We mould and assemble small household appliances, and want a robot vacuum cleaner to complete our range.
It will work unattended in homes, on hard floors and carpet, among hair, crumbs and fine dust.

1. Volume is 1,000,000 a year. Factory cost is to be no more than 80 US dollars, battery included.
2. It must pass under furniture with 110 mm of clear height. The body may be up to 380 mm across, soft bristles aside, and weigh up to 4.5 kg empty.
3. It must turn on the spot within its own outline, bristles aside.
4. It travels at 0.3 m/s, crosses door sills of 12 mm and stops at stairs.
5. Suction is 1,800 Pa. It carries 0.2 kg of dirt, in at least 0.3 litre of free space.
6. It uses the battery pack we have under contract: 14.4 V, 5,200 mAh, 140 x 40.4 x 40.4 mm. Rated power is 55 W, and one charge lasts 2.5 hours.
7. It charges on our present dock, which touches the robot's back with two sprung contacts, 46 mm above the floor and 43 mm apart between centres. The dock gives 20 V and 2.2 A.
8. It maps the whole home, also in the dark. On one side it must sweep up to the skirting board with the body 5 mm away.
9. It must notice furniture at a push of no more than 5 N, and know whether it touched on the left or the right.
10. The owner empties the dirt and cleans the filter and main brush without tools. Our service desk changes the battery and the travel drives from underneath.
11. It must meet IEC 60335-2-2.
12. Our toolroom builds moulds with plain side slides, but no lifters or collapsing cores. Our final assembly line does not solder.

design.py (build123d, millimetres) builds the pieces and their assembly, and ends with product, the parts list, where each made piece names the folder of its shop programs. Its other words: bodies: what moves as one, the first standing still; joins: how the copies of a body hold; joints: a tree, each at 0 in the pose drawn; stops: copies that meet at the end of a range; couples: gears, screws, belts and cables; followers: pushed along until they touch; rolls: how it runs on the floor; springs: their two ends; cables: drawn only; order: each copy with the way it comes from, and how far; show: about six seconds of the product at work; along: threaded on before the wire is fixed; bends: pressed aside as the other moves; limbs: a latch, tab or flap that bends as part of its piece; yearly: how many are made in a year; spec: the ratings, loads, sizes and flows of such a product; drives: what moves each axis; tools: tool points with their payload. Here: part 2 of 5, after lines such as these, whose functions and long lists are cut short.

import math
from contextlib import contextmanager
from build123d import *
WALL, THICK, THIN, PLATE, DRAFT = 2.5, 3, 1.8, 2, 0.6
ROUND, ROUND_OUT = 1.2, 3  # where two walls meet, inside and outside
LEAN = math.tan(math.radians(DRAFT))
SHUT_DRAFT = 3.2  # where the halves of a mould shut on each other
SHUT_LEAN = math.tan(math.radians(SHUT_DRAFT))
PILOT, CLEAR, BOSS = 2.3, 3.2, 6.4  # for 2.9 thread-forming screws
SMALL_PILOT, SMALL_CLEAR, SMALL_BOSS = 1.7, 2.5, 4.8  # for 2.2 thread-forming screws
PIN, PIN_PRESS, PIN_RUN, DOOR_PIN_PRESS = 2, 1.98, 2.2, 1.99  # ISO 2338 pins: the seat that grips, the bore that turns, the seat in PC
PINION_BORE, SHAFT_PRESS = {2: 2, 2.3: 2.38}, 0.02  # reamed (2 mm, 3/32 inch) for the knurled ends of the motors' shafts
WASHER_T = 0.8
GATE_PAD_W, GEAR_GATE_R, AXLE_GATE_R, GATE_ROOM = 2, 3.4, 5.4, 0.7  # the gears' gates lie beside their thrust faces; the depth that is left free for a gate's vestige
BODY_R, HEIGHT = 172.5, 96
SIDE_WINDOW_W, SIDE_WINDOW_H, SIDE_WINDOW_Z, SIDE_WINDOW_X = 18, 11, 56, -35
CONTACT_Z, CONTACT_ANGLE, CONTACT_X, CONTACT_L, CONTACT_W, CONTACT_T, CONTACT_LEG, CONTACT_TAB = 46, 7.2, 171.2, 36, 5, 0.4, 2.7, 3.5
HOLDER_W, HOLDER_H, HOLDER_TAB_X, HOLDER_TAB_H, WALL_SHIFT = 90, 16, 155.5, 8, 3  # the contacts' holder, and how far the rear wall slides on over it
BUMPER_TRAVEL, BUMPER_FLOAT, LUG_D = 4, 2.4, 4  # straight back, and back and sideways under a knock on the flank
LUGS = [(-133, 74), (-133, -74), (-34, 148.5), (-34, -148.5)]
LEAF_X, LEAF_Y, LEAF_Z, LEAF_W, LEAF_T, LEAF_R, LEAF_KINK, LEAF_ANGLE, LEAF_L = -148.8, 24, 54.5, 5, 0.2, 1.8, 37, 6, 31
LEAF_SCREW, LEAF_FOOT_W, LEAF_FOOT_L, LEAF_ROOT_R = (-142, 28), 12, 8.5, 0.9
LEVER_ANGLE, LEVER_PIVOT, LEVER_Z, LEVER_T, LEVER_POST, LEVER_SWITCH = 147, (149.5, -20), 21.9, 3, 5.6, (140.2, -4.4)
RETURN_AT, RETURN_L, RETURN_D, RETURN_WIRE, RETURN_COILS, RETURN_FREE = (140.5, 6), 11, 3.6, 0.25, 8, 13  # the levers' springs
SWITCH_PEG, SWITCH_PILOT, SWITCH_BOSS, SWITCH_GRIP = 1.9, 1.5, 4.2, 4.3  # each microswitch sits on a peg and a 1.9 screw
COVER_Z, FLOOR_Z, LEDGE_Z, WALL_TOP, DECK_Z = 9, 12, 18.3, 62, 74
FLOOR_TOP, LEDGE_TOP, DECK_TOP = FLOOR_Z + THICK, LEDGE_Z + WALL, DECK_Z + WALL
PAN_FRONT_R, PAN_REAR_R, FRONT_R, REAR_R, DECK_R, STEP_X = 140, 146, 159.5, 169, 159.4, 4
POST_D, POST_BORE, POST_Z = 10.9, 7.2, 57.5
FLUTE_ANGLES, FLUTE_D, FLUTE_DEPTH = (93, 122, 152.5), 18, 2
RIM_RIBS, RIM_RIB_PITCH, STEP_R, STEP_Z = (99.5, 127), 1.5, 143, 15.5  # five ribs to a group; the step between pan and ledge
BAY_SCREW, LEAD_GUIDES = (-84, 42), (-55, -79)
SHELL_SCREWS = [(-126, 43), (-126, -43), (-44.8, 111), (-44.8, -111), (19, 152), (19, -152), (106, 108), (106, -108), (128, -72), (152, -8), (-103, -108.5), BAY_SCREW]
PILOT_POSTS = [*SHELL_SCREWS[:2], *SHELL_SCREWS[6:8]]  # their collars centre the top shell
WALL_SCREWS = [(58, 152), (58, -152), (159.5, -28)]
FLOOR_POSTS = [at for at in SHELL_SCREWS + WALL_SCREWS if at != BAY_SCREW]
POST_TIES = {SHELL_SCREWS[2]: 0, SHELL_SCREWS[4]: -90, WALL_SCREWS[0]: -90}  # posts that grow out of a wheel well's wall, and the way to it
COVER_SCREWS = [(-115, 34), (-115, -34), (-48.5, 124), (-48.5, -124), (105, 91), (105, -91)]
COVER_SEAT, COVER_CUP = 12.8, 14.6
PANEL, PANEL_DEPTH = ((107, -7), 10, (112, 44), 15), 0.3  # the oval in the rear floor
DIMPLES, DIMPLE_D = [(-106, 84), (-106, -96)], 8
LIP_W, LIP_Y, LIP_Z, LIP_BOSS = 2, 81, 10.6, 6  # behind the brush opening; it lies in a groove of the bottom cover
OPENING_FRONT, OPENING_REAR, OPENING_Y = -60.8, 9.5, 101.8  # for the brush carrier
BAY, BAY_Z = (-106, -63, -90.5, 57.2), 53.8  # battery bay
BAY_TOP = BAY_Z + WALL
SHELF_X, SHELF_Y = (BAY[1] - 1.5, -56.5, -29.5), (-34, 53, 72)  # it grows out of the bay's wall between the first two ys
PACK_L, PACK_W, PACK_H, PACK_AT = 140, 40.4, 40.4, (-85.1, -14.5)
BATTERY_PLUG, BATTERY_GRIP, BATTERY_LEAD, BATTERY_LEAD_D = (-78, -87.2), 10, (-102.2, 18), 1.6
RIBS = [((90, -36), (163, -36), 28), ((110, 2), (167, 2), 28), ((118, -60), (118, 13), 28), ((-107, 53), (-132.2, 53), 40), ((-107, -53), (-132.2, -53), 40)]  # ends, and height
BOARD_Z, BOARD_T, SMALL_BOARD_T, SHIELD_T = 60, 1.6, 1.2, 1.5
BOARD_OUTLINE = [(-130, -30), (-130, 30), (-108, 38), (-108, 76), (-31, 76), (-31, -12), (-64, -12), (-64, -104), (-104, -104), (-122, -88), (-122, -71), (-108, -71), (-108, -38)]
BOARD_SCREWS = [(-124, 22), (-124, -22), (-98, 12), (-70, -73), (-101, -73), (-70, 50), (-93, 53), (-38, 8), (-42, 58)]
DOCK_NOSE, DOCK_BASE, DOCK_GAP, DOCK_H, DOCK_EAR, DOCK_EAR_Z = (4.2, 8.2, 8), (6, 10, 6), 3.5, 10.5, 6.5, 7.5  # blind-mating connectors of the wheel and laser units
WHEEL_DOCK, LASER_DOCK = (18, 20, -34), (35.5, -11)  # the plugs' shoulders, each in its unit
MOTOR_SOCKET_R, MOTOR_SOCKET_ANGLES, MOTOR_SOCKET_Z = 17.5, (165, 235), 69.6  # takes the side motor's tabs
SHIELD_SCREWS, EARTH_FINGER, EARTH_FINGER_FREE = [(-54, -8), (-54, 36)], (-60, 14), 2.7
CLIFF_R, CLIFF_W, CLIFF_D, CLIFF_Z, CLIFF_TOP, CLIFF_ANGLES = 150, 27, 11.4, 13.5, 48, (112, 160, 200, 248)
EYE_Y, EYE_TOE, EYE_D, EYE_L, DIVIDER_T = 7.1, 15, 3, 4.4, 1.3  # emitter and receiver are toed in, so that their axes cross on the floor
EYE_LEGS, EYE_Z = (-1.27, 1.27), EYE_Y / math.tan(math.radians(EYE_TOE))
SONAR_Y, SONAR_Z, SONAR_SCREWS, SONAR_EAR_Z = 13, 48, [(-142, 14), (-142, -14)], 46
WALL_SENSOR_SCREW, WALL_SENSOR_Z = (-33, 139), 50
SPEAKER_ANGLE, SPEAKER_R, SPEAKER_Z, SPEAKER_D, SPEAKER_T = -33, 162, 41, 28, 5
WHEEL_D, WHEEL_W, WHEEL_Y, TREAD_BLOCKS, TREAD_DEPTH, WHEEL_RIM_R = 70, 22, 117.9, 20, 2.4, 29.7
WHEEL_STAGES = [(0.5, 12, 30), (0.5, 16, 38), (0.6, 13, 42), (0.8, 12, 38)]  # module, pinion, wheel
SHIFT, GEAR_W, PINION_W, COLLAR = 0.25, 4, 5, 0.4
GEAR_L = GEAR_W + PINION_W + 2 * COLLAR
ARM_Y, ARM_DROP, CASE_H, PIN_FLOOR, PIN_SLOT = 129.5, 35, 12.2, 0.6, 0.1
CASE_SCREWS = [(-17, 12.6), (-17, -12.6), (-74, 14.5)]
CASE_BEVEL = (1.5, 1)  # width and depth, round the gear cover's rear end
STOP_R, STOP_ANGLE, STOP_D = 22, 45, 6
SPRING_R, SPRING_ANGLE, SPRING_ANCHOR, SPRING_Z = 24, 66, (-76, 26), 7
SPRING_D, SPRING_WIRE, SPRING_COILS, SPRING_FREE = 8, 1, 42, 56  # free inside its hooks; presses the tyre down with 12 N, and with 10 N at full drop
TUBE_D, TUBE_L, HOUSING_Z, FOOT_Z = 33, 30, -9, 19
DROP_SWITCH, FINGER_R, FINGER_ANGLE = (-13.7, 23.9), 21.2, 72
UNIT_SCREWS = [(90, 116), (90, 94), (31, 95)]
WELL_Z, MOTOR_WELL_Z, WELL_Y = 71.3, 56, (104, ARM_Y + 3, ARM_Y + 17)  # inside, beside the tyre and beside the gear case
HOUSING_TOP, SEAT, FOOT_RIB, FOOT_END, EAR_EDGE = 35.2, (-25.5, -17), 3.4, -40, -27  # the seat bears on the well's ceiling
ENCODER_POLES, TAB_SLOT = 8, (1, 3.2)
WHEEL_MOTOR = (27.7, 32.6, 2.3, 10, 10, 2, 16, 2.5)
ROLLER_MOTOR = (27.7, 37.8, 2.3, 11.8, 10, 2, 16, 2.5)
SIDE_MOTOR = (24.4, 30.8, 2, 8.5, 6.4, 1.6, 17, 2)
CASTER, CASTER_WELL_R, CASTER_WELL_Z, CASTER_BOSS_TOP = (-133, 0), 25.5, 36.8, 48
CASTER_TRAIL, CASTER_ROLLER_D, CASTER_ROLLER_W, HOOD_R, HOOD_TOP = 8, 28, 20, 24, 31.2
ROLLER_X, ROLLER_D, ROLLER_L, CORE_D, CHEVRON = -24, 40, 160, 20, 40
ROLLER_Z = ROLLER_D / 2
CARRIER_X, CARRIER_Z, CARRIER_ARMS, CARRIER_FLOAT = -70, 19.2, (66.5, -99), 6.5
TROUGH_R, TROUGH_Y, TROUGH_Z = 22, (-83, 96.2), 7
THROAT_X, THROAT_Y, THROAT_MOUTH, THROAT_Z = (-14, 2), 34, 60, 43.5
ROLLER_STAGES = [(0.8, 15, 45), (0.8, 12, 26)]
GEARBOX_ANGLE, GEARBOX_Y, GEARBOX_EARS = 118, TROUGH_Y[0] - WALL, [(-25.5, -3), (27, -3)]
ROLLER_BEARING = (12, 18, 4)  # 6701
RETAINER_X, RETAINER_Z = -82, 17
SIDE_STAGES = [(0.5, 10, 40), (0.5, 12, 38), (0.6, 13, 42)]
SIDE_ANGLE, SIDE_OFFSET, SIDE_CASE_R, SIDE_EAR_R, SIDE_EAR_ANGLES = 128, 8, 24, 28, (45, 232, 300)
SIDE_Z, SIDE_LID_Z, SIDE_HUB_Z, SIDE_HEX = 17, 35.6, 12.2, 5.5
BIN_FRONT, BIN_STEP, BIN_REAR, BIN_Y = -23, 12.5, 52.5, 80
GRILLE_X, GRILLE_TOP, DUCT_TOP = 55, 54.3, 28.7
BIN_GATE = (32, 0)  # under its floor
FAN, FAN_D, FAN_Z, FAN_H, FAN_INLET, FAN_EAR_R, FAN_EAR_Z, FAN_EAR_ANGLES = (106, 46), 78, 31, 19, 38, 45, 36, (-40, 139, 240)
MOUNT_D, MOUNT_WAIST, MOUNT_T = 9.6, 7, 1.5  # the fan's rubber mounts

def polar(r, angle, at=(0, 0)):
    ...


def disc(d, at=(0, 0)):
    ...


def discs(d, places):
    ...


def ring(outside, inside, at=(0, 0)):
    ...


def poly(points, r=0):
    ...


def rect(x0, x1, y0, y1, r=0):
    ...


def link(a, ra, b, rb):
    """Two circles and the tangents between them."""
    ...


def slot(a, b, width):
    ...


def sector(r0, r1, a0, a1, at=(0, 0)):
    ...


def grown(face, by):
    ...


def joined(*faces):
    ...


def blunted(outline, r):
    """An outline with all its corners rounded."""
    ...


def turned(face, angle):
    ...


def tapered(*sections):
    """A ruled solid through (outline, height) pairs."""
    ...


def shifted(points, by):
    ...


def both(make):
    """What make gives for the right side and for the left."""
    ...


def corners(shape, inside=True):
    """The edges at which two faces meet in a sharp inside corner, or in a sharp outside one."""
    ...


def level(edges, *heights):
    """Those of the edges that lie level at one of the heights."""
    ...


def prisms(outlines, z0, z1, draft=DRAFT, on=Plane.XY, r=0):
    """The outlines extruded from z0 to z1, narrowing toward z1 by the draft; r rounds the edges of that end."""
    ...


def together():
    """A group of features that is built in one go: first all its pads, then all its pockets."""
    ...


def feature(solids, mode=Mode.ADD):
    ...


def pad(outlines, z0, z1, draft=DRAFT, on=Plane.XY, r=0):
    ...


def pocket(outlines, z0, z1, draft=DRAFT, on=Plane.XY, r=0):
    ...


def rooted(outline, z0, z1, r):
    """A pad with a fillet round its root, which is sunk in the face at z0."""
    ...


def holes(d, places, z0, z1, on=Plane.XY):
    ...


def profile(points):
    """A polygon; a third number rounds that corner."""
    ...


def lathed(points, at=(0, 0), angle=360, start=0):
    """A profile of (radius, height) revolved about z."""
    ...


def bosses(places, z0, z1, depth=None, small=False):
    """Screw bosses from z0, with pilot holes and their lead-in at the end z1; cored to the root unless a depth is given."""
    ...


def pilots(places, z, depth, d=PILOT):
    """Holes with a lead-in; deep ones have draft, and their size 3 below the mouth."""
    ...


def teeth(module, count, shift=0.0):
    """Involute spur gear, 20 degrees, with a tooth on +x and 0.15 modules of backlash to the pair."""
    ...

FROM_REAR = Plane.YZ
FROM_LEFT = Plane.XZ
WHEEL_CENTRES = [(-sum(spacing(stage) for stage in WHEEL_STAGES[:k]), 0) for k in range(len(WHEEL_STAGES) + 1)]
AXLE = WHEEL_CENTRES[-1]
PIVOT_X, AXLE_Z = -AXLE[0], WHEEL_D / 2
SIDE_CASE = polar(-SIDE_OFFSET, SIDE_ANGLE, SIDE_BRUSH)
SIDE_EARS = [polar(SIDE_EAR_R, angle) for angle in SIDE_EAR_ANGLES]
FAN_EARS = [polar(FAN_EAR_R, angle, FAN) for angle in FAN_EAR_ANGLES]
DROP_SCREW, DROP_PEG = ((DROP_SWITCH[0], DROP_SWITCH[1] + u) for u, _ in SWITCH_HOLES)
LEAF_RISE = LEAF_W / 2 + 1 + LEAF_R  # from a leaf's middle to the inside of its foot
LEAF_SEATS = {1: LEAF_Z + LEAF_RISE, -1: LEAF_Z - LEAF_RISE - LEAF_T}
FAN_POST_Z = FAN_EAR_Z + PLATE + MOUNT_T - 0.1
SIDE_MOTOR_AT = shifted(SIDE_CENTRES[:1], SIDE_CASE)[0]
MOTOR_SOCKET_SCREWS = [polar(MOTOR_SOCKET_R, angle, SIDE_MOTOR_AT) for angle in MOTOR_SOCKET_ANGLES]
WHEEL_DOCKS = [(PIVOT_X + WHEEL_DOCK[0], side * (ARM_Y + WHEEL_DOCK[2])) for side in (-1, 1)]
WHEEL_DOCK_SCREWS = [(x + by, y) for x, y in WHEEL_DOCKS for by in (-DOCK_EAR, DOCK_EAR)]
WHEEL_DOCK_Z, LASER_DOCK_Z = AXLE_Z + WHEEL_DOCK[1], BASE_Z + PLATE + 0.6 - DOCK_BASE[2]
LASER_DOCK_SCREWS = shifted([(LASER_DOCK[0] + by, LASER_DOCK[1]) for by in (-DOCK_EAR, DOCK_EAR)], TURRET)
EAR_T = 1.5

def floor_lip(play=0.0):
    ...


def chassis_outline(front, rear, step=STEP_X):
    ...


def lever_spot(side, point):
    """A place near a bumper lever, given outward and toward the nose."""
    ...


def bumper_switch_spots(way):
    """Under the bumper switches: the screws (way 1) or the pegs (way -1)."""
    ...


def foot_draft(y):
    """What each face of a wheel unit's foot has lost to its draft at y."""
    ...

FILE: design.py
def wells():
    """The deep pockets that open downward: outline, height of the ceiling, and the radius round the roof."""
    found = [(rect(*BAY, 3), BAY_Z, ROUND_OUT), (disc(2 * CASTER_WELL_R, CASTER), CASTER_WELL_Z, ROUND)]
    ears = [slot(polar(SIDE_CASE_R - 5, angle, SIDE_CASE), polar(SIDE_EAR_R, angle, SIDE_CASE), 8.6) for angle in SIDE_EAR_ANGLES]
    found += [(blunted(joined(disc(2 * SIDE_CASE_R + 1.6, SIDE_CASE), *ears), 4), SIDE_LID_Z + PLATE, ROUND)]
    inner, tyre, case = WELL_Y
    plan = [(-38, inner, 2), (-38, tyre, 2), (-23, tyre, 4), (-23, case, 2), (70.5, case, 2), (90.5, tyre, 2), (90.5, ARM_Y - 2, 2), (83, ARM_Y - 2, 4), (83, inner, 2)]
    for s in (1, -1):
        found += [(profile([(x, s * y, r) for x, y, r in plan]), WELL_Z, ROUND_OUT), (rect(39, 83, s * 85, s * 110, 2), MOTOR_WELL_Z, ROUND_OUT)]
    return found


def recesses():
    """The shallow ones, for the wheel units' feet and the carrier's pivots: outline, and height of the ceiling."""
    found = []
    for s in (1, -1):
        found += [(rect(80, 95.6, s * 89, s * (ARM_Y + HOUSING_Z + WALL + 0.1)), FOOT_Z + 0.5), (rect(26, 42, s * 89, s * 103.1), FOOT_Z + 0.5)]
    for y in CARRIER_ARMS:
        found += [(rect(RETAINER_X - 4 - GATE_ROOM, CARRIER_X + 4.2, y - 6.7, y + 6.7), RETAINER_Z), (rect(CARRIER_X - 2.2, CARRIER_X + 2.2, y - 6.4, y + 6.4), CARRIER_Z + 2.1)]
        found += [(rect(CARRIER_X - 5, OPENING_FRONT - WALL, y - 2.2, y + 2.2), CARRIER_Z + 6)]
    return found


def towers():
    """Tall screw bosses, cored from below: place, and height."""
    leaves = [((LEAF_SCREW[0], s * LEAF_SCREW[1]), LEAF_SEATS[s]) for s in (1, -1)]
    return leaves + [(WALL_SENSOR_SCREW, WALL_SENSOR_Z)] + [(at, FAN_POST_Z) for at in FAN_EARS[:2]] + [(at, LASER_DOCK_Z - DOCK_EAR_Z - EAR_T) for at in LASER_DOCK_SCREWS]


def underside_bosses():
    """For what is screwed on from below: places, seat, and top."""
    return [(COVER_SCREWS, COVER_CUP, 24.5), (shifted(SIDE_EARS, SIDE_CASE), SIDE_LID_Z + PLATE, 49), ([(RETAINER_X, y) for y in CARRIER_ARMS], RETAINER_Z, 27)]


def lug_window(at):
    """A kite: the springs seat the lug in its tip, and a knock drives it straight back or along one flank."""
    kite = poly(shifted([(0.2, 0), (BUMPER_FLOAT, BUMPER_FLOAT - 0.2), (BUMPER_TRAVEL - 0.2, 0), (BUMPER_FLOAT, 0.2 - BUMPER_FLOAT)], at))
    return Face(kite.outer_wire().offset_2d(LUG_D / 2 + 0.2))


def arm_slots():
    return prisms([rect(CARRIER_X, OPENING_FRONT + 2, y - 2.8, y + 2.8) for y in CARRIER_ARMS], FLOOR_Z, CARRIER_Z + 6, SHUT_DRAFT)


def shelf_outline():
    (root, front, rear), (left, corner, right) = SHELF_X, SHELF_Y
    return poly([(root, left), (rear, left), (rear, right), (front, right), (front, corner), (root, corner)])


def battery_way():
    """For the battery's plug, through the roof of the bay."""
    x, y = BATTERY_PLUG
    return prisms(rect(x - 8.5, x + 8.5, BAY[2], y + 4.5), FLOOR_Z, BAY_TOP)


def screw_posts():
    """The posts under the top shell and the rear wall, and the towers: outline, foot and top."""
    found = [(disc(8.6, at), FLOOR_Z, top - 7) for at, top in towers()]
    for at in FLOOR_POSTS:
        way = POST_TIES.get((at[0], abs(at[1])))
        outline = slot(at, polar(6, math.copysign(1, at[1]) * way, at), POST_D) if way is not None else disc(POST_D, at)
        found += [(outline, LEDGE_Z if math.hypot(*at) > PAN_REAR_R + POST_D / 2 else FLOOR_Z, POST_Z + WALL)]
    return found


def chassis_roots(z):
    """The fillets with which wells and posts leave the floor or the ledge at z; they run out just inside the walls."""
    standing = [(grown(outline, WALL), FLOOR_Z) for outline, _, _ in wells()] + [(outline, foot) for outline, foot, _ in screw_posts() if foot < z]
    return [rooted(grown(outline, (foot - z) * LEAN - 0.02), z, z + ROUND + 0.1, ROUND) for outline, foot in standing]


def chassis_wall():
    """The rim wall with its ribs, the pockets of the cliff sensors and the notches for what reaches through it."""
    with BuildPart() as wall:
        pad(blunted(chassis_outline(FRONT_R, REAR_R), ROUND), LEDGE_Z, WALL_TOP)
        with together():
            for k in range(5):  # the middle one is short
                pad([turned(rect(FRONT_R - 2, FRONT_R + 2.5, -0.85, 0.85), s * (first + RIM_RIB_PITCH * k)) for s in (1, -1) for first in RIM_RIBS], LEDGE_Z, WALL_TOP - (26 if k == 2 else 8), 0.5)
        pocket(blunted(chassis_outline(FRONT_R - THICK, REAR_R - WALL, STEP_X + WALL), 2), WALL_TOP, LEDGE_TOP, r=ROUND)
        add([root & prisms(chassis_outline(FRONT_R - 1.5, REAR_R - 1.5, STEP_X + 1.5), 0, HEIGHT, 0)[0] for root in chassis_roots(LEDGE_TOP)])
        seats = [turned(rect(CLIFF_R - 7, 170, -CLIFF_W / 2 - 1, CLIFF_W / 2 + 1), angle) for angle in CLIFF_ANGLES] + discs(12, shifted(LUGS[2:], (2, 0)))
        add([seat & prisms(disc(2 * (FRONT_R - THICK)), WALL_TOP, LEDGE_TOP)[0] for seat in prisms(seats, LEDGE_TOP, WALL_TOP, 0)], mode=Mode.SUBTRACT)  # no fillet under the cliff sensors and the lugs
        flutes = [polar(FRONT_R + FLUTE_D / 2 - FLUTE_DEPTH, s * angle) for s in (1, -1) for angle in FLUTE_ANGLES]
        add([backing & prisms(disc(2 * FRONT_R - 3), 0, HEIGHT, 0)[0] for backing in prisms(discs(FLUTE_D + 5.2, flutes), LEDGE_TOP, WALL_TOP)])
        pocket(discs(FLUTE_D, flutes), WALL_TOP + 1, LEDGE_TOP)
        cheeks = rect(CLIFF_R - 8.3, CLIFF_R + 7, -CLIFF_W / 2 - 2.5, CLIFF_W / 2 + 2.5) - rect(CLIFF_R - CLIFF_D / 2 - 0.15, 200, -CLIFF_W / 2 - 0.15, CLIFF_W / 2 + 0.15, ROUND)
        pad([turned(cheeks, angle) for angle in CLIFF_ANGLES], LEDGE_TOP, CLIFF_TOP - 2)
        with together():
            pocket([turned(rect(CLIFF_R - 4.8, 170, -11.8, 11.8), angle) for angle in CLIFF_ANGLES], WALL_TOP + 1, LEDGE_Z - 1)
            pocket(rect(-170, -145, -45, 45), WALL_TOP + 1, CLIFF_TOP)  # for the bumper springs
            pocket(rect(-170, -150, -SONAR_Y - 10.5, SONAR_Y + 10.5), WALL_TOP + 1, CASTER_WELL_Z + 1)  # for the ultrasonic sensor
            pocket(both(lambda s: turned(rect(153, 170, -5 * s, 9 * s), s * LEVER_ANGLE)), WALL_TOP + 1, LEDGE_TOP)
            pocket(rect(SIDE_WINDOW_X - 8, SIDE_WINDOW_X + 8, 149, 170), WALL_TOP + 1, WALL_SENSOR_Z)
            pocket(sector(162, 175, -45, 46), WALL_TOP + 1, 28)  # behind the vents
            pocket([disc(BOSS + 3, (x + WALL_SHIFT, y)) for x, y in WALL_SCREWS[:2]], WALL_TOP + 1, POST_Z + WALL - 0.3)  # the rear wall's bosses come in here
    return wall.part


def make_chassis():
    pan = rooted(blunted(chassis_outline(PAN_FRONT_R, PAN_REAR_R), 2), LEDGE_Z, FLOOR_Z, ROUND)
    cheeks = both(lambda s: rect(OPENING_REAR, 41, s * (BIN_Y + 1), s * (BIN_Y + 1 + WALL)))
    guides = blunted(joined(rect(OPENING_REAR, OPENING_REAR + 2, -BIN_Y - 2, BIN_Y + 2), *cheeks), 1)
    with BuildPart() as chassis:
        add(chassis_wall())
        add(pan)
        pocket(blunted(chassis_outline(PAN_FRONT_R - WALL, PAN_REAR_R - WALL, STEP_X + WALL), 2), LEDGE_TOP + 2, FLOOR_TOP, r=ROUND)
        add(chassis_roots(FLOOR_TOP))
        add(rooted(guides, FLOOR_TOP, 30, 0.8))  # round the bin
        pocket(rect(OPENING_FRONT - 1, OPENING_REAR, -OPENING_Y - 1, OPENING_Y + 1), FLOOR_Z, FLOOR_TOP + 2, 0)
        with together():
            for outline, ceiling, r in wells():
                pad(grown(outline, WALL), FLOOR_Z, ceiling + WALL, r=r)
            for outline, ceiling in recesses():
                pad(grown(outline, WALL), FLOOR_Z, ceiling + WALL)
        with together():
            pad(discs(14.8, COVER_SCREWS), FLOOR_Z, COVER_CUP + WALL)
            for post in screw_posts():
                pad(*post)
            pad(disc(POST_D - 0.9, BAY_SCREW), BAY_TOP, POST_Z + WALL)
            pad(rect(WALL_SENSOR_SCREW[0] - 3.6, WALL_SENSOR_SCREW[0] + 3.6, WELL_Y[1] + 1, WALL_SENSOR_SCREW[1]), FLOOR_Z, WALL_SENSOR_Z - 7)  # ties its tower to the wheel's well
            pad([blunted(cheek, 1) for cheek in cheeks], FLOOR_TOP, GRILLE_TOP)
            pad(shelf_outline(), BAY_Z, BAY_TOP, 0)  # carries the board over the brush
            pad(rect(BAY[1] + 1, OPENING_FRONT + 3, *SHELF_Y[:2]), BAY_Z, FLOOR_Z, -SHUT_DRAFT)
            fence = LEAF_X + LEAF_R + LEAF_FOOT_L + 0.05
            for s in (1, -1):  # keep the leaves from turning on their screws
                pad(rect(fence, fence + 1.3, s * LEAF_Y, s * (LEAF_Y + LEAF_FOOT_W)), LEAF_SEATS[s] + 1.5, FLOOR_Z, -0.5)
            pad(discs(SMALL_BOSS, WHEEL_DOCK_SCREWS[1::2]), MOTOR_WELL_Z + WALL, FOOT_Z + 2, -0.5)
        with together():
            for a, b, top in RIBS:
                pad(slot(a, b, 1.6), FLOOR_TOP - 1, top, 0.5)
        add(prisms(disc(400), FLOOR_Z, LEDGE_Z, 0)[0] - pan, mode=Mode.SUBTRACT)  # the step under the rim
        pad(sector(PAN_FRONT_R - 1, STEP_R, 97, 263) - [turned(rect(130, 150, -13, 13), angle) for angle in CLIFF_ANGLES], LEDGE_Z, STEP_Z, 0)
        pad(floor_lip(), FLOOR_Z, LIP_Z, 0)
        with together():
            pocket(rect(OPENING_FRONT + 0.4, OPENING_FRONT + 10, SHELF_Y[0] - 5, SHELF_Y[1] + 5), FLOOR_Z, BAY_Z, r=ROUND)
            for outline, ceiling, _ in wells():
                pocket(outline, FLOOR_Z, ceiling, r=ROUND)
            for outline, ceiling in recesses():
                pocket(outline, FLOOR_Z, ceiling)
        with together():
            pocket(discs(10.4, COVER_SCREWS), FLOOR_Z, COVER_CUP)
            pocket([link(*PANEL), *discs(DIMPLE_D, DIMPLES)], FLOOR_Z, FLOOR_Z + PANEL_DEPTH, 0)
            pocket(disc(10, BIN_GATE), FLOOR_TOP, FLOOR_TOP - GATE_ROOM, 0)  # under the bin's gate
            feature(arm_slots() + battery_way(), Mode.SUBTRACT)
            pocket(discs(POST_BORE, FLOOR_POSTS), FLOOR_Z, POST_Z)
            pocket(disc(POST_BORE - 0.9, BAY_SCREW), BAY_Z, POST_Z)
            holes(CLEAR, SHELL_SCREWS + WALL_SCREWS, POST_Z, POST_Z + WALL)
            for at, top in towers():
                pocket(disc(5, at), FLOOR_Z, top - 9)

        with together():
            # Bosses for what is screwed on from below
            for places, seat, top in underside_bosses():
                pad(discs(BOSS, places), seat + WALL, top)
                pilots(places, seat, top - seat - 1.5)

            for x, y in UNIT_SCREWS:
                places = both(lambda s: (x, s * y))
                pad(discs(BOSS, places), FOOT_Z - foot_draft(y), 29)
                pilots(places, FOOT_Z - foot_draft(y), 8.5)

            # Bosses for what is screwed on from above
            for at, top in towers():
                bosses([at], top - 7, top, small=True)
            bosses(BOARD_SCREWS[:2], CASTER_WELL_Z + WALL, BOARD_Z, 12, small=True)
            bosses(BOARD_SCREWS[2:], BAY_TOP, BOARD_Z, BOARD_Z - BAY_Z, small=True)
            pad(discs(SMALL_BOSS, SHIELD_SCREWS), BAY_Z, BAY_Z - 4)
            pilots(SHIELD_SCREWS, BAY_TOP, -WALL - 4, SMALL_PILOT)
            bosses(SONAR_SCREWS, CASTER_WELL_Z + WALL, SONAR_EAR_Z, small=True)
            bosses(WHEEL_DOCK_SCREWS, MOTOR_WELL_Z + WALL, WHEEL_DOCK_Z + DOCK_EAR_Z, 5.8, small=True)
            bosses(MOTOR_SOCKET_SCREWS, SIDE_LID_Z + PLATE + WALL, MOTOR_SOCKET_Z, 12, small=True)
            pad(discs(8.4, FAN_EARS[:2]), FAN_POST_Z - 7, FAN_EAR_Z - MOUNT_T, 0)  # carry the fan's mounts
            feature([lathed([(BOSS / 2 + 0.12, POST_Z + WALL), (4.8, POST_Z + WALL), (4.8, POST_Z + WALL + 3), (4.1, POST_Z + WALL + 3), (BOSS / 2 + 0.12, POST_Z + WALL + 1.8)], at) for at in PILOT_POSTS])
            feature([rooted(disc(8.4, CASTER), CASTER_WELL_Z + WALL, CASTER_BOSS_TOP, ROUND)])
            holes(4.2, [CASTER], CASTER_WELL_Z, CASTER_BOSS_TOP)
            pivots = both(lambda s: lever_spot(s, LEVER_PIVOT))
            pad(discs(8.4, pivots), LEDGE_TOP, LEVER_Z - 0.1, 0)
            pad(discs(LEVER_POST, pivots), LEDGE_TOP, LEVER_Z + LEVER_T + 0.2, 0)
            pilots(pivots, LEVER_Z + LEVER_T + 0.2, -7)
            pad(discs(SWITCH_PEG, bumper_switch_spots(-1)), LEDGE_TOP, LEDGE_TOP + 3.5, 0)
            pad(discs(SWITCH_BOSS, bumper_switch_spots(1)), LEDGE_Z, LEDGE_TOP - SWITCH_GRIP - 1, 0)
            pilots(bumper_switch_spots(1), LEDGE_TOP, -SWITCH_GRIP, SWITCH_PILOT)
            stay = poly([(OPENING_REAR + 1, FLOOR_TOP), (BIN_STEP + 0.45, FLOOR_TOP), (BIN_STEP + 0.35, 25), (OPENING_REAR + 1.7, 29.5), (OPENING_REAR + 1, 29.5)])
            for y in (-50, 50):  # hold the bin against the filter's gasket
                pad(stay, y - 0.7, y + 0.7, 0, FROM_LEFT)
            cradle = lambda s: rect(RETURN_AT[0] - 2, RETURN_AT[0] + 3, s * (RETURN_AT[1] - 3.2), s * (RETURN_AT[1] + 3.2)) - rect(RETURN_AT[0], 150, s * (RETURN_AT[1] - 2), s * (RETURN_AT[1] + 2))
            pad(both(lambda s: turned(cradle(s), s * LEVER_ANGLE)), LEDGE_TOP, LEVER_Z + 4.5, 0)  # seats the lever's spring
            pad(rect(BAY[1] - 4, BAY[1] + 1, BAY[2] - 1, PACK_AT[1] - PACK_L / 2 - 0.1), BAY_Z, 44)  # end stop for the battery
            holder = rect(SPEAKER_R - SPEAKER_T - 1.9, SPEAKER_R + 1.8, -16, 16) - rect(SPEAKER_R - SPEAKER_T - 0.1, SPEAKER_R, -14.1, 14.1) - rect(150, 170, -11, 11)
            pad(turned(holder, SPEAKER_ANGLE), LEDGE_TOP, SPEAKER_Z + 4)
            pad(turned(rect(SPEAKER_R - SPEAKER_T, SPEAKER_R, -0.8, 0.8), SPEAKER_ANGLE), LEDGE_TOP, SPEAKER_Z - SPEAKER_D / 2)
            pad(grown(duct_outline(), -PLATE - 0.1) - grown(duct_outline(), -PLATE - 1.3), FLOOR_TOP, FLOOR_TOP + 1.5, 0)  # locates the fan duct
            pad([turned(rect(REAR_R - 4.6, REAR_R - 2.3, -2, 2), angle) for angle in LEAD_GUIDES], LEDGE_TOP, DECK_Z - 2.5, 0.5)  # keep the leads on the rim, off the posts
            groove = lambda s: rect(HOLDER_TAB_X - 2.1, HOLDER_TAB_X + THIN + 2.1, s * (HOLDER_W / 2 + 0.4), s * (HOLDER_W / 2 + 7.2))
            pad(both(groove), CONTACT_Z + HOLDER_TAB_H / 2 + 1, LEDGE_TOP, -0.5)  # take the contacts' holder
            pocket(both(lambda s: rect(HOLDER_TAB_X - 0.15, HOLDER_TAB_X + THIN + 0.15, s * (HOLDER_W / 2 - 1), s * (HOLDER_W / 2 + 5 + GATE_ROOM))), CONTACT_Z + HOLDER_TAB_H / 2 + 1, CONTACT_Z - HOLDER_TAB_H / 2, 0.5)

            # Ways for lugs, motor and leads
            pocket([lug_window(at) for at in LUGS], LEDGE_Z, LEDGE_TOP, 0)
            pocket(rect(BAY[0] - 4, BAY[0] - 1.3, -84, -79.5), BAY_TOP + 1, LEDGE_TOP)  # clears the left bumper switch's spare terminal
            holes(SIDE_MOTOR[0] + 1, [SIDE_MOTOR_AT], SIDE_LID_Z + PLATE, SIDE_LID_Z + PLATE + WALL)
            pocket([dock_section(DOCK_NOSE, 0.7).translate((*at, 0)) for at in WHEEL_DOCKS], MOTOR_WELL_Z - ROUND, MOTOR_WELL_Z + WALL, 0)
    return chassis.part


def make_bay_pad():
    with BuildPart() as foam:
        pad(rect(-3, 3, -14, 14, 0.5), 0, 2, 0)
    return foam.part


SHIELD_OUTLINE = [(-107, -80), (-107, 71), (-31, 71), (-31, -33), (-62, -33), (-62, -80)]
SHIELD_HOLES = [(SMALL_CLEAR, SHIELD_SCREWS), (6.5, BOARD_SCREWS[2:]), (12, [BAY_SCREW])]


def make_shield():
    with BuildPart() as shield:
        pad(poly(SHIELD_OUTLINE, 2), 0, SHIELD_T, 0)
        for d, places in SHIELD_HOLES:
            holes(d, places, 0, SHIELD_T)
    return shield.part


def make_bumper_spring():
    """The right leaf as it lies in the robot; the left one is the same, turned over."""
    x, r, t = LEAF_X, LEAF_R, LEAF_T
    centre = (x - t - r, LEAF_KINK)
    inner, outer = polar(r, LEAF_ANGLE, centre), polar(r + t, LEAF_ANGLE, centre)
    with BuildPart() as spring:
        leaf = joined(rect(x - t, x, LEAF_Y, LEAF_KINK), sector(r, r + t, 0, LEAF_ANGLE, centre), poly([inner, outer, polar(LEAF_L, 90 + LEAF_ANGLE, outer), polar(LEAF_L, 90 + LEAF_ANGLE, inner)]))
        pad(leaf, -LEAF_W / 2, LEAF_W / 2, 0)
        foot = joined(rect(x - t, x, LEAF_W / 2, LEAF_RISE - r), sector(r, r + t, 90, 180, (x + r, LEAF_RISE - r)), rect(x + r, x + r + LEAF_FOOT_L, LEAF_RISE, LEAF_RISE + t))
        pad(foot, -LEAF_Y, -LEAF_Y - LEAF_FOOT_W, 0, FROM_LEFT)
        fillet(corners(spring.part), LEAF_ROOT_R)  # where the leaf leaves its foot
        holes(SMALL_CLEAR, [LEAF_SCREW], LEAF_RISE, LEAF_RISE + t)
    return spring.part


def make_bumper_lever():
    reach = BODY_R - THICK - 0.07 - 1.5 - LEVER_PIVOT[0]
    finger, tail, back = -LEVER_PIVOT[1], RETURN_AT[1] - LEVER_PIVOT[1], RETURN_AT[0] + RETURN_L - LEVER_PIVOT[0]
    with BuildPart() as lever:
        arm = poly([(-1.5, 0), (-1.5, 11), (back, finger - 2), (back, tail + 2.2), (back + 3, tail + 2.2), (back + 3, finger - 3), (1.5, 10), (1.5, 0)])
        pad(joined(disc(9), arm, slot((back + 2, finger), (reach, finger), 3)), -LEVER_T / 2, LEVER_T / 2, 0)
        pad(disc(RETURN_D - 1, (tail, 0)), back, back - 2.5, 0, FROM_REAR)  # peg for the spring
        holes(LEVER_POST + 0.2, [(0, 0)], -LEVER_T, LEVER_T)
    return lever.part


def make_lever_spring():
    with BuildPart() as spring:
        pad(ring(RETURN_D, RETURN_D - 2 * RETURN_WIRE), 0, RETURN_L, 0)
    return spring.part


def cliff_outline(inset=0.0):
    return rect(inset - CLIFF_D / 2, CLIFF_D / 2 - inset, inset - CLIFF_W / 2, CLIFF_W / 2 - inset, 2.2 - inset * 0.8)


def cliff_nose(inset, top):
    """The rounded end that looks through the chassis' ledge."""
    side = prisms(rect(inset - 11, 11 - inset, CLIFF_Z + inset, 60, 6.5 - inset), -10, 10, 0, FROM_REAR)[0]
    return side & prisms(rect(inset - 4.1, 4.1 - inset, -12, 12), top, CLIFF_Z - 1, SHUT_DRAFT)[0]


def cliff_blade(half, thickness, top):
    """The divider, or its slit; the ends lean as the nose does."""
    return prisms(rect(-9, 9, -thickness / 2, thickness / 2), top, CLIFF_Z, 0.5)[0] & prisms(rect(-half, half, -9, 9), top, CLIFF_Z, SHUT_DRAFT)[0]


def cliff_hollow():
    """The divider comes through a slit in the nose, so that no light crosses in the cover."""
    return [*prisms(cliff_outline(1.2), CLIFF_TOP - THIN, LEDGE_TOP + 1.3), cliff_nose(1.2, LEDGE_TOP + 1.3), cliff_blade(4.22, DIVIDER_T + 0.2, LEDGE_TOP + 1.3)]


def make_cliff_cover():
    with BuildPart() as cover:
        pad(cliff_outline(), CLIFF_TOP - THIN, LEDGE_TOP)
        add(cliff_nose(0, LEDGE_TOP))
        add(cliff_hollow(), mode=Mode.SUBTRACT)
    return cover.part

def make_cliff_body():
    """Two light shafts with a divider between them; each ends in a sloping seat with an aperture."""
    foot, slope = LEDGE_TOP + 1.5, math.tan(math.radians(EYE_TOE))
    seat = lambda s: poly([(s * 0.5, EYE_Z + (EYE_Y - 0.5) * slope), (s * 10.5, EYE_Z + (EYE_Y - 10.5) * slope), (s * 10.5, foot + 2), (s * 0.5, foot + 2)])
    with BuildPart() as body:
        pad(cliff_outline(), CLIFF_TOP - THIN, CLIFF_TOP, 0)
        pad(cliff_outline(1.3), CLIFF_TOP - THIN, foot)
        pocket(both(lambda s: rect(-3.1, 3.1, s * 0.7, s * 10.2, 0.8)), CLIFF_TOP, foot, 0.5)
        pad(both(seat), -3.5, 3.5, 0, FROM_REAR)
        pocket(both(lambda s: slot((0, s * (EYE_Y - 0.8)), (0, s * EYE_Y), EYE_D + 0.15)), EYE_Z + 1, foot, 0)
        add(cliff_blade(4.1, DIVIDER_T, foot))
    return body.part


def board(outline, screws=(), thickness=SMALL_BOARD_T):
    pad(outline, 0, thickness, 0)
    if screws:
        holes(2.4, screws, 0, thickness)


def make_cliff_board():
    with BuildPart() as pcb:
        board(rect(-5.6, 5.6, -10.8, 10.8))
    return pcb.part


def make_main_board():
    with BuildPart() as pcb:
        board(poly(BOARD_OUTLINE, 1), BOARD_SCREWS, BOARD_T)
        holes(9, [BAY_SCREW], 0, BOARD_T)
    return pcb.part


# ---------------------------------------------------------------- caster


def make_caster_hood():
    axle_z = CASTER_ROLLER_D / 2
    bowl = lambda wall: lathed([(0, 6 + wall), (HOOD_R - 9.5 - wall * 0.45, 6 + wall, 14 - wall), (HOOD_R - 0.3 - wall, 18 + wall / 3, 12 - wall), (HOOD_R - wall, HOOD_TOP), (0, HOOD_TOP)])
    nest = rect(CASTER_TRAIL - axle_z - 1, HOOD_R + 6, -CASTER_ROLLER_W / 2 - 0.5, CASTER_ROLLER_W / 2 + 0.5, 3)
    with BuildPart() as hood:
        add(bowl(0))
        add(bowl(THIN), mode=Mode.SUBTRACT)
        add(prisms(grown(nest, 2.7), 5, HOOD_TOP)[0] & bowl(THIN / 2))
        pad(disc(8.4), HOOD_TOP - 1, CASTER_WELL_Z - WASHER_T)
        fillet(corners(hood.part), 0.9)
        pocket(nest, 5, HOOD_TOP - 2.2, r=1.2)
        holes(3.9, [(0, 0)], HOOD_TOP - 2.2, CASTER_WELL_Z)
        holes(2.94, [(CASTER_TRAIL, axle_z)], -HOOD_R, HOOD_R, FROM_LEFT)
    return hood.part


def make_caster_roller():
    r, half = CASTER_ROLLER_D / 2, CASTER_ROLLER_W / 2
    with BuildPart() as roller:
        with BuildSketch(Plane.XZ):
            with BuildLine():
                ThreePointArc((r - 2.5, -half), (r, 0), (r - 2.5, half))
                Polyline((r - 2.5, half), (1.7, half), (1.6, 0), (1.7, -half), (r - 2.5, -half))
            make_face()
        revolve(axis=Axis.Z)
        for side in (1, -1):
            pocket(ring(2 * r - 7.6, 6.8), side * half, side * 1.2)
    return roller.part


STEM_Z = (HOOD_TOP - 2.2, CASTER_BOSS_TOP + 0.2, CASTER_BOSS_TOP + 2.4)  # foot, clip groove, top


def make_caster_stem():
    foot, groove, top = STEM_Z
    with BuildPart() as stem:
        add(lathed([(0, foot), (1.6, foot), (2, foot + 0.4), (2, groove), (1.6, groove), (1.6, groove + 0.65), (2, groove + 0.65), (2, top - 0.3), (1.7, top), (0, top)]))
    return stem.part


# ---------------------------------------------------------------- gears


def gate_pad(r, z0, z1):
    """A lug on a gear's hub that takes the gate."""
    pad(slot((0, 0), (r, 0), GATE_PAD_W), z0, z1, 0)


def gate_grooves(r, places, z, way):
    """The vestige of a gear's gate runs in these."""
    pocket([ring(2 * r + GATE_PAD_W + 0.5, 2 * r - GATE_PAD_W - 0.5, at) for at in places], z, z + way * GATE_ROOM, 0)


def double_gear(before, after):
    """The wheel of one stage and the pinion of the next, turning on a 2 mm pin."""
    wheel_top = COLLAR + GEAR_W
    hub, rim = after[0] * (after[1] + 3), before[0] * (before[2] - 3) - 3
    with together():
        pad(teeth(before[0], before[2], -SHIFT), COLLAR, wheel_top, 0)
        pad(teeth(after[0], after[1], SHIFT), wheel_top, wheel_top + PINION_W, 0)
        pad(disc(3.8), 0, GEAR_L, 0)
        pad(disc(5.2), 0, COLLAR, 0)
        gate_pad(GEAR_GATE_R, 0, COLLAR)
        if rim - hub > 3:
            pocket(ring(rim, hub), wheel_top, wheel_top - 2, 0)
        if hub > 12.5:
            pocket(ring(hub - 4, 5.8), COLLAR, wheel_top, 0)
        holes(PIN_RUN, [(0, 0)], 0, GEAR_L)


def output_wheel(stage, hub):
    """A last gear, from z = 0, thinned to a web round its hub."""
    pad(teeth(stage[0], stage[2], -SHIFT), 0, GEAR_W + 0.5, 0)
    pocket(ring(stage[0] * (stage[2] - 3) - 3.6, hub), GEAR_W + 0.5, 2.2, 0)


def pinion(stage, shaft):
    pad(teeth(stage[0], stage[1], SHIFT), 0, GEAR_W + 0.5, 0)
    holes(PINION_BORE[shaft], [(0, 0)], 0, GEAR_W + 0.5)


def make_wheel_pinion():
    with BuildPart() as gear:
        pinion(WHEEL_STAGES[0], WHEEL_MOTOR[2])
    return gear.part


def make_roller_pinion():
    with BuildPart() as gear:
        pinion(ROLLER_STAGES[0], ROLLER_MOTOR[2])
    return gear.part


def make_side_pinion():
    with BuildPart() as gear:
        pinion(SIDE_STAGES[0], SIDE_MOTOR[2])
    return gear.part


def make_first_gear():
    with BuildPart() as gear:
        double_gear(*WHEEL_STAGES[0:2])
    return gear.part


def make_second_gear():
    """Serves in the wheel units and in the side brush's gearbox."""
    with BuildPart() as gear:
        double_gear(*WHEEL_STAGES[1:3])
    return gear.part


def make_third_gear():
    with BuildPart() as gear:
        double_gear(*WHEEL_STAGES[2:4])
    return gear.part


def make_axle_gear():
    with BuildPart() as gear:
        output_wheel(WHEEL_STAGES[3], 8.4)
        pad(disc(8.4), GEAR_W + 0.8, -5)
        gate_pad(AXLE_GATE_R, 2.2, GEAR_W + 0.8)
        holes(3.9, [(0, 0)], -5, GEAR_W + 0.8)
    return gear.part


def make_roller_gear():
    with BuildPart() as gear:
        double_gear(*ROLLER_STAGES)
    return gear.part


def make_roller_socket():
    """The last gear of the roller's drive, with the square socket inside the journal that its ball bearing carries."""
    journal = ROLLER_BEARING[0] + 0.04
    with BuildPart() as gear:
        output_wheel(ROLLER_STAGES[1], journal)
        pad(disc(journal), 0, -4.6, 0)
        pad(disc(13.6), 0, -COLLAR - 0.2, 0)
        pocket(rect(-3.15, 3.15, -3.15, 3.15, 0.6), -4.6, 2.4)
        chamfer(gear.faces().sort_by(Axis.Z)[0].edges(), 0.4)
    return gear.part


def make_side_gear():
    with BuildPart() as gear:
        double_gear(*SIDE_STAGES[0:2])
    return gear.part


SIDE_GEAR_Z = SIDE_Z + PLATE + 0.3


def make_side_spindle():
    """The last gear of the side brush's drive, with its journal and the hexagon stub."""
    shoulder = SIDE_HUB_Z - SIDE_GEAR_Z
    with BuildPart() as gear:
        output_wheel(SIDE_STAGES[2], 7)
        pad(disc(7), 0, shoulder, 0)
        pad(poly([polar(SIDE_HEX / math.sqrt(3), 60 * k) for k in range(6)]), shoulder, shoulder - 5)
        pilots([(0, 0)], shoulder - 5, 9.5, SMALL_PILOT)
        pocket(disc(3.2), GEAR_W + 0.5, -1)
    return gear.part


# ---------------------------------------------------------------- wheel units


def motor_screws(motor, at=(0, 0), angle=90):
    return [polar(side * motor[6] / 2, angle, at) for side in (1, -1)]


def motor_tabs(motor):
    return [(side * motor[0] / 3, 0) for side in (1, -1)]


def motor_holes(motor, z0, z1, at=(0, 0), angle=90):
    holes(motor[4] + 0.1, [at], z0, z1)
    holes(motor[7] + 0.3, motor_screws(motor, at, angle), z0, z1)


def case_outline(inset=0.0):
    plain = link((0, 0), 13.5 - inset, AXLE, 19 - inset)
    return plain if inset else joined(plain, *discs(SMALL_BOSS + 1, CASE_SCREWS))


SPRING_POST = polar(SPRING_R, SPRING_ANGLE)


def spigot(wall_r, at, toward):
    """An arc that locates a gear cover inside its case's wall."""
    pad(sector(wall_r - 1.1, wall_r - 0.1, toward - 60, toward + 60, at), CASE_H, CASE_H - 1.2, 0)


def spring_toe():
    """Keeps the spring's hook on its post."""
    return rect(1.2, 3.2, -0.9, 0.9).translate((*SPRING_POST, 0))


def toe_core():
    """The toe is moulded through a window under it."""
    return prisms(spring_toe(), SPRING_Z + 2.2, 0, -SHUT_DRAFT)[0]


def make_left_arm():
    creep = math.degrees(0.2 / STOP_R)
    ends = STOP_ANGLE - ARM_DROP + creep, STOP_ANGLE - creep
    case = blunted(case_outline(), 1.2)
    plate = joined(grown(case, 1), disc(58, AXLE), disc(TUBE_D + 1.6), sector(10, 28, -6, 92))
    with BuildPart() as arm:
        pad(plate, 0, PLATE, 0)
        pad(ring(TUBE_D, WHEEL_MOTOR[0] + 0.4), 0, -TUBE_L)  # holds the motor, and is the arm's pivot
        pad(ring(53, 50.2, AXLE), 0, -5)  # dust lip, inside the wheel's rim
        pad(disc(13, AXLE), 0, -4.5)
        fillet(level(corners(arm.part), 0), 0.6)
        add(rooted(case, PLATE, CASE_H, 0.7))
        pocket(blunted(case_outline(THIN) - discs(SMALL_BOSS + 0.2, CASE_SCREWS), 1.2), CASE_H, PLATE, r=THIN / 2)
        pilots(CASE_SCREWS, CASE_H, PLATE - CASE_H, SMALL_PILOT)
        holes(8.94, [AXLE], -3, PLATE)
        holes(6, [AXLE], -4.5, -3)
        holes(PIN_PRESS, WHEEL_CENTRES[1:-1], PIN_FLOOR, PLATE)
        gate_grooves(GEAR_GATE_R, WHEEL_CENTRES[1::2], PLATE, -1)
        motor_holes(WHEEL_MOTOR, 0, PLATE)
        pocket(joined(sector(STOP_R - STOP_D / 2 - 0.2, STOP_R + STOP_D / 2 + 0.2, *ends), *discs(STOP_D + 0.4, [polar(STOP_R, end) for end in ends])), 0, PLATE, 0)
        pad(disc(4, SPRING_POST), PLATE, SPRING_Z + 4)
        pad(spring_toe(), SPRING_Z + 2.2, SPRING_Z + 4, 0)
        add(toe_core() - prisms(disc(4, SPRING_POST), 0, CASE_H, 0)[0], mode=Mode.SUBTRACT)
        pad(disc(3, polar(FINGER_R, FINGER_ANGLE)), 0, -5.5)  # trips the drop switch
    return arm.part


def make_left_gear_cover():
    with BuildPart() as cover:
        pad(case_outline(), CASE_H, CASE_H + PLATE, 0)
        (width, depth), top = CASE_BEVEL, CASE_H + PLATE
        bevel = lathed([(13.5 - width, top), (13.5 + width, top), (13.5 + width, top - 2 * depth)])
        add(bevel & prisms(rect(0, 20, -20, 20), CASE_H, top, 0)[0], mode=Mode.SUBTRACT)  # clears the well's slanted wall
        pad(disc(30, AXLE), CASE_H + PLATE, CASE_H + PLATE + 0.6, 0)
        pad(disc(10, AXLE), CASE_H + PLATE, CASE_H + 4, 0)
        holes(5.94, [AXLE], CASE_H, CASE_H + 3)
        holes(4.6, [AXLE], CASE_H + 3, CASE_H + 4)
        spigot(13.5 - THIN, (0, 0), 0)
        spigot(19 - THIN, AXLE, 200)
        pad(discs(SMALL_BOSS, WHEEL_CENTRES[1:-1]), CASE_H + PLATE, CASE_H + PLATE + 1.5, 0)
        first, middle, last = WHEEL_CENTRES[1:-1]  # the middle pin locates the cover; the others stand in slots along the line of the pins
        seats = [disc(PIN + 0.05, middle), *(slot((x - PIN_SLOT, y), (x + PIN_SLOT, y), PIN + 0.05) for x, y in (first, last))]
        pocket(seats, CASE_H, CASE_H + PLATE + PIN_FLOOR, 0)
        gate_grooves(GEAR_GATE_R, [middle], CASE_H, 1)
        gate_grooves(AXLE_GATE_R, [AXLE], CASE_H, 1)
        holes(SMALL_CLEAR, CASE_SCREWS, CASE_H, CASE_H + PLATE)
    return cover.part


def unit_screw_holes():
    return discs(CLEAR, [(x - PIVOT_X, y - ARM_Y) for x, y in UNIT_SCREWS])


def foot_underside():
    """Under the foot: the ribs that stiffen it stand in this, and a slide forms them."""
    return rect(-35, 35.5, FOOT_END - 1, HOUSING_Z + WALL + 1)


DOCK_SCREW, DOCK_PEG, DOCK_FACE = (WHEEL_DOCK[0], WHEEL_DOCK[1] - DOCK_BASE[2] - 3.5), (WHEEL_DOCK[0], WHEEL_DOCK[1] - 3.5), WHEEL_DOCK[2] + DOCK_BASE[1] / 2


def anchor_cores():
    """The room under the beam and the hook of the spring's anchor; the mould's halves shut on its sides."""
    (x, y), face = SPRING_ANCHOR, HOUSING_Z + WALL
    beam = lambda end: rect(x - 6, end, 30, HOUSING_TOP + 0.6)
    return prisms(beam(-26), face, 0.4, SHUT_DRAFT) + prisms(beam(-25), face, HOUSING_Z, -SHUT_DRAFT) + prisms(rect(x - 5.4, x + 0.2, y - 4.2, 32), SPRING_Z - 2.5, HOUSING_Z, -SHUT_DRAFT)


def make_left_housing():
    face, foot, stop = HOUSING_Z + WALL, FOOT_Z - AXLE_Z, polar(STOP_R, STOP_ANGLE)
    sleeve, under = disc(TUBE_D + 4.6), THICK - foot
    with BuildPart() as housing:
        pad(rect(-34, 34.5, foot - THICK, foot), face, FOOT_END)  # the foot and its front ear
        pocket(rect(-35, 0, foot - 5, foot + 1), face, EAR_EDGE, 0)
        ribs = [rect(-34 + 0.4, 34.1, z, z + THIN) for z in (FOOT_END, EAR_EDGE - THIN)] + [rect(20, 34.1, z, z + 1.4) for z in (-24.6, -20.6)]
        pad(ribs, under - 0.7, under + FOOT_RIB, 0.5, FROM_LEFT)
        pad(joined(sleeve, poly([(-14, 8), (-26, 15), (-26, HOUSING_TOP), (8, HOUSING_TOP), (21, 21), (21, foot - THICK), (0, foot - THICK)])), HOUSING_Z, face, 0)
        pad(rect(*SEAT, HOUSING_TOP - 1, WELL_Z - AXLE_Z), HOUSING_Z, face, 0)  # passes the wheel's load to the chassis
        pad(sleeve, face, -0.3)
        pad(sleeve, HOUSING_Z, EAR_EDGE)
        fillet(level(corners(housing.part), HOUSING_Z).sort_by(SortBy.LENGTH)[-1], 1)
        pad(joined(slot(DOCK_SCREW, DOCK_PEG, SMALL_BOSS), slot(DOCK_SCREW, (14, 9.5), 2.4)), HOUSING_Z, DOCK_FACE)  # carries the unit's plug
        pad(disc(SWITCH_PEG, DOCK_PEG), DOCK_FACE, DOCK_FACE - 2, 0)
        pilots([DOCK_SCREW], DOCK_FACE, 6.5, SMALL_PILOT)
        pad(rect(SPRING_ANCHOR[0] - 4, 6, 31, HOUSING_TOP), face, 13)  # reaches forward to the spring's anchor
        add(anchor_cores()[0], mode=Mode.SUBTRACT)
        x, y = SPRING_ANCHOR
        pad(poly([(x, 33), (x - 3.6, 33), (x - 3.6, y - 2), (x - 5.2, y - 2), (x - 5.2, y - 4), (x, y - 4)]), SPRING_Z - 2.5, SPRING_Z + 2.5)
        pad(disc(8.4, stop), face, -0.3)
        pad(disc(STOP_D, stop), -0.3, PLATE + 0.2, 0)
        pilots([stop], PLATE + 0.2, -9.6)
        pad(disc(SWITCH_PEG, DROP_PEG), face, face + 3.5, 0)
        pad(disc(SWITCH_BOSS, DROP_SCREW), HOUSING_Z, face - SWITCH_GRIP - 1, 0)
        pilots([DROP_SCREW], face, -SWITCH_GRIP, SWITCH_PILOT)
        pocket(disc(TUBE_D + 0.4), 0, -40)
        pocket(slot((-22.5, DROP_SWITCH[1]), (-22.5, DROP_SWITCH[1] + 5), 3.6), HOUSING_Z, face, 0)  # for the switch's leads
        pocket(unit_screw_holes(), -foot - 1, -foot + 4, 0, FROM_LEFT)
    return housing.part


def other_hand(left):
    with BuildPart() as right:
        add(mirror(left, Plane.XZ, mode=Mode.PRIVATE))
    return right.part


def make_right_arm():
    return other_hand(make_left_arm())


def make_right_gear_cover():
    return other_hand(make_left_gear_cover())


def make_right_housing():
    return other_hand(make_left_housing())


WHEEL_MID = WHEEL_Y - ARM_Y
AXLE_STEPS = ((4.97, -12.2), (4, PLATE + 0.2), (2.97, CASE_H - 0.2), (0, CASE_H + 4))  # diameter, and where it begins


def make_wheel():
    half, r = WHEEL_W / 2, WHEEL_RIM_R
    with BuildPart() as wheel:
        add(lathed([(0, -half - 0.6), (r - 5, -half - 0.6), (r - 3, -half), (r - 0.3, -half), (r, half), (r - 2, half), (r - 2.3, -half + 1.6, 2), (0, -half + 1.6)]))
        pad(disc(9.6), -half + 1.6, 6.8)
        pad([turned(rect(4, r - 1.5, -0.7, 0.7), 60 * k) for k in range(6)], -half + 1.6, 4)
        fillet(corners(wheel.part), 0.5)
        pilots([(0, 0)], 6.8, -7.4, 4.9)
        pocket(disc(4.6), -0.6, -half + 1.6)
    return wheel.part


def make_tyre():
    half, r, pitch = WHEEL_W / 2, WHEEL_D / 2, 360 / TREAD_BLOCKS
    with BuildPart() as tyre:
        for side, first in ((1, -90), (-1, -90 + pitch / 2)):  # two staggered rows
            blocks = [sector(r - TREAD_DEPTH - 1, r, first + pitch * (k - 0.3), first + pitch * (k + 0.3)) for k in range(TREAD_BLOCKS)]
            pad(joined(disc(2 * (r - TREAD_DEPTH)), *blocks), 0, side * half)
        add(lathed([(0, -half), (WHEEL_RIM_R - 0.3, -half), (WHEEL_RIM_R, half), (0, half)]), mode=Mode.SUBTRACT)
    return tyre.part


def axle_profile():
    (d1, z1), (d2, z2), (d3, z3), (_, z4) = AXLE_STEPS
    return [(0, z1), (d1 / 2 - 0.4, z1), (d1 / 2, z1 + 0.4), (d1 / 2, z2 - 0.3), (d2 / 2, z2), (d2 / 2, z3 - 0.5), (d3 / 2, z3), (d3 / 2, z4 - 0.3), (d3 / 2 - 0.3, z4), (0, z4)]


def make_axle():
    with BuildPart() as axle:
        add(lathed(axle_profile()))
    return axle.part


SPRING_L = math.dist(SPRING_POST, SPRING_ANCHOR) - 2.1


def make_arm_spring():
    with BuildPart() as spring:
        pad(ring(SPRING_D, SPRING_D - 2 * SPRING_WIRE), 0, SPRING_L, 0)
    return spring.part


def tab_slots():
    """Plated, so that the motor's tabs are soldered in them."""
    width, length = TAB_SLOT
    return [slot((x, (width - length) / 2), (x, (length - width) / 2), width) for x, _ in motor_tabs(WHEEL_MOTOR)]


def make_encoder_board():
    with BuildPart() as pcb:
        board(poly([(-13, -8), (-8, -13), (8, -13), (13, -8), (13, 13), (8, 18), (-8, 18), (-13, 13)]))
        holes(4, [(0, 0)], 0, SMALL_BOARD_T)
        pocket(tab_slots(), 0, SMALL_BOARD_T, 0)
    return pcb.part


# ---------------------------------------------------------------- roller brush


def trough(r, ends, z0):
    """The arch over the roller, with draft on its skirts and ends."""
    lean = (ROLLER_Z - z0) * math.tan(math.radians(1))
    arch = Face(Wire([Edge.make_three_point_arc((ROLLER_X - r, ROLLER_Z), (ROLLER_X, ROLLER_Z + r), (ROLLER_X + r, ROLLER_Z)), *Wire.make_polygon([(ROLLER_X + r, ROLLER_Z), (ROLLER_X + r + lean, z0), (ROLLER_X - r - lean, z0), (ROLLER_X - r, ROLLER_Z)], close=False).edges()]))
    return prisms(arch, -120, 120, 0, FROM_LEFT)[0] & prisms(rect(-60, 20, *ends), z0, 60)[0]


def throat(wall, top):
    x0, x1, side = THROAT_X[0] - wall, THROAT_X[1] + wall, wall * 1.4
    return tapered((rect(x0 - 0.4, x1 + 0.4, -THROAT_MOUTH - side - 0.2, THROAT_MOUTH + side + 0.2), TROUGH_Z), (rect(x0 - 0.3, x1 + 0.3, -THROAT_MOUTH - side, THROAT_MOUTH + side), FLOOR_TOP + 1), (rect(x0, x1, -THROAT_Y - side, THROAT_Y + side), top))


def gearbox_pilots(end=-GEARBOX_Y):
    return prisms(discs(SMALL_PILOT, shifted(GEARBOX_EARS, (ROLLER_X, ROLLER_Z))), -GEARBOX_Y - 8.1, end, 0, FROM_LEFT)


BEARING_NOTCH = ROLLER_BEARING[1] / 2 + 2.4


def carrier_reliefs():
    """The notch for the drive's bearing and the steps under the arms; the mould's halves shut on their sides."""
    half = BEARING_NOTCH + (ROLLER_Z - TROUGH_Z) * SHUT_LEAN
    found = prisms(rect(ROLLER_X - half, ROLLER_X + half, TROUGH_Y[0] - 5, TROUGH_Y[0] + 2), TROUGH_Z, ROLLER_Z + BEARING_NOTCH, SHUT_DRAFT)
    found += prisms([rect(CARRIER_X - 4, OPENING_FRONT + 3.3, y - 2.5, y + 2.5) for y in CARRIER_ARMS], FLOOR_Z, FLOOR_Z + 1.5, SHUT_DRAFT)
    return found + prisms([rect(CARRIER_X - 5.5, CARRIER_X + 3.3, y - 7.5, y + 7.5) for y in CARRIER_ARMS], FLOOR_Z, CARRIER_Z - 1, SHUT_DRAFT)
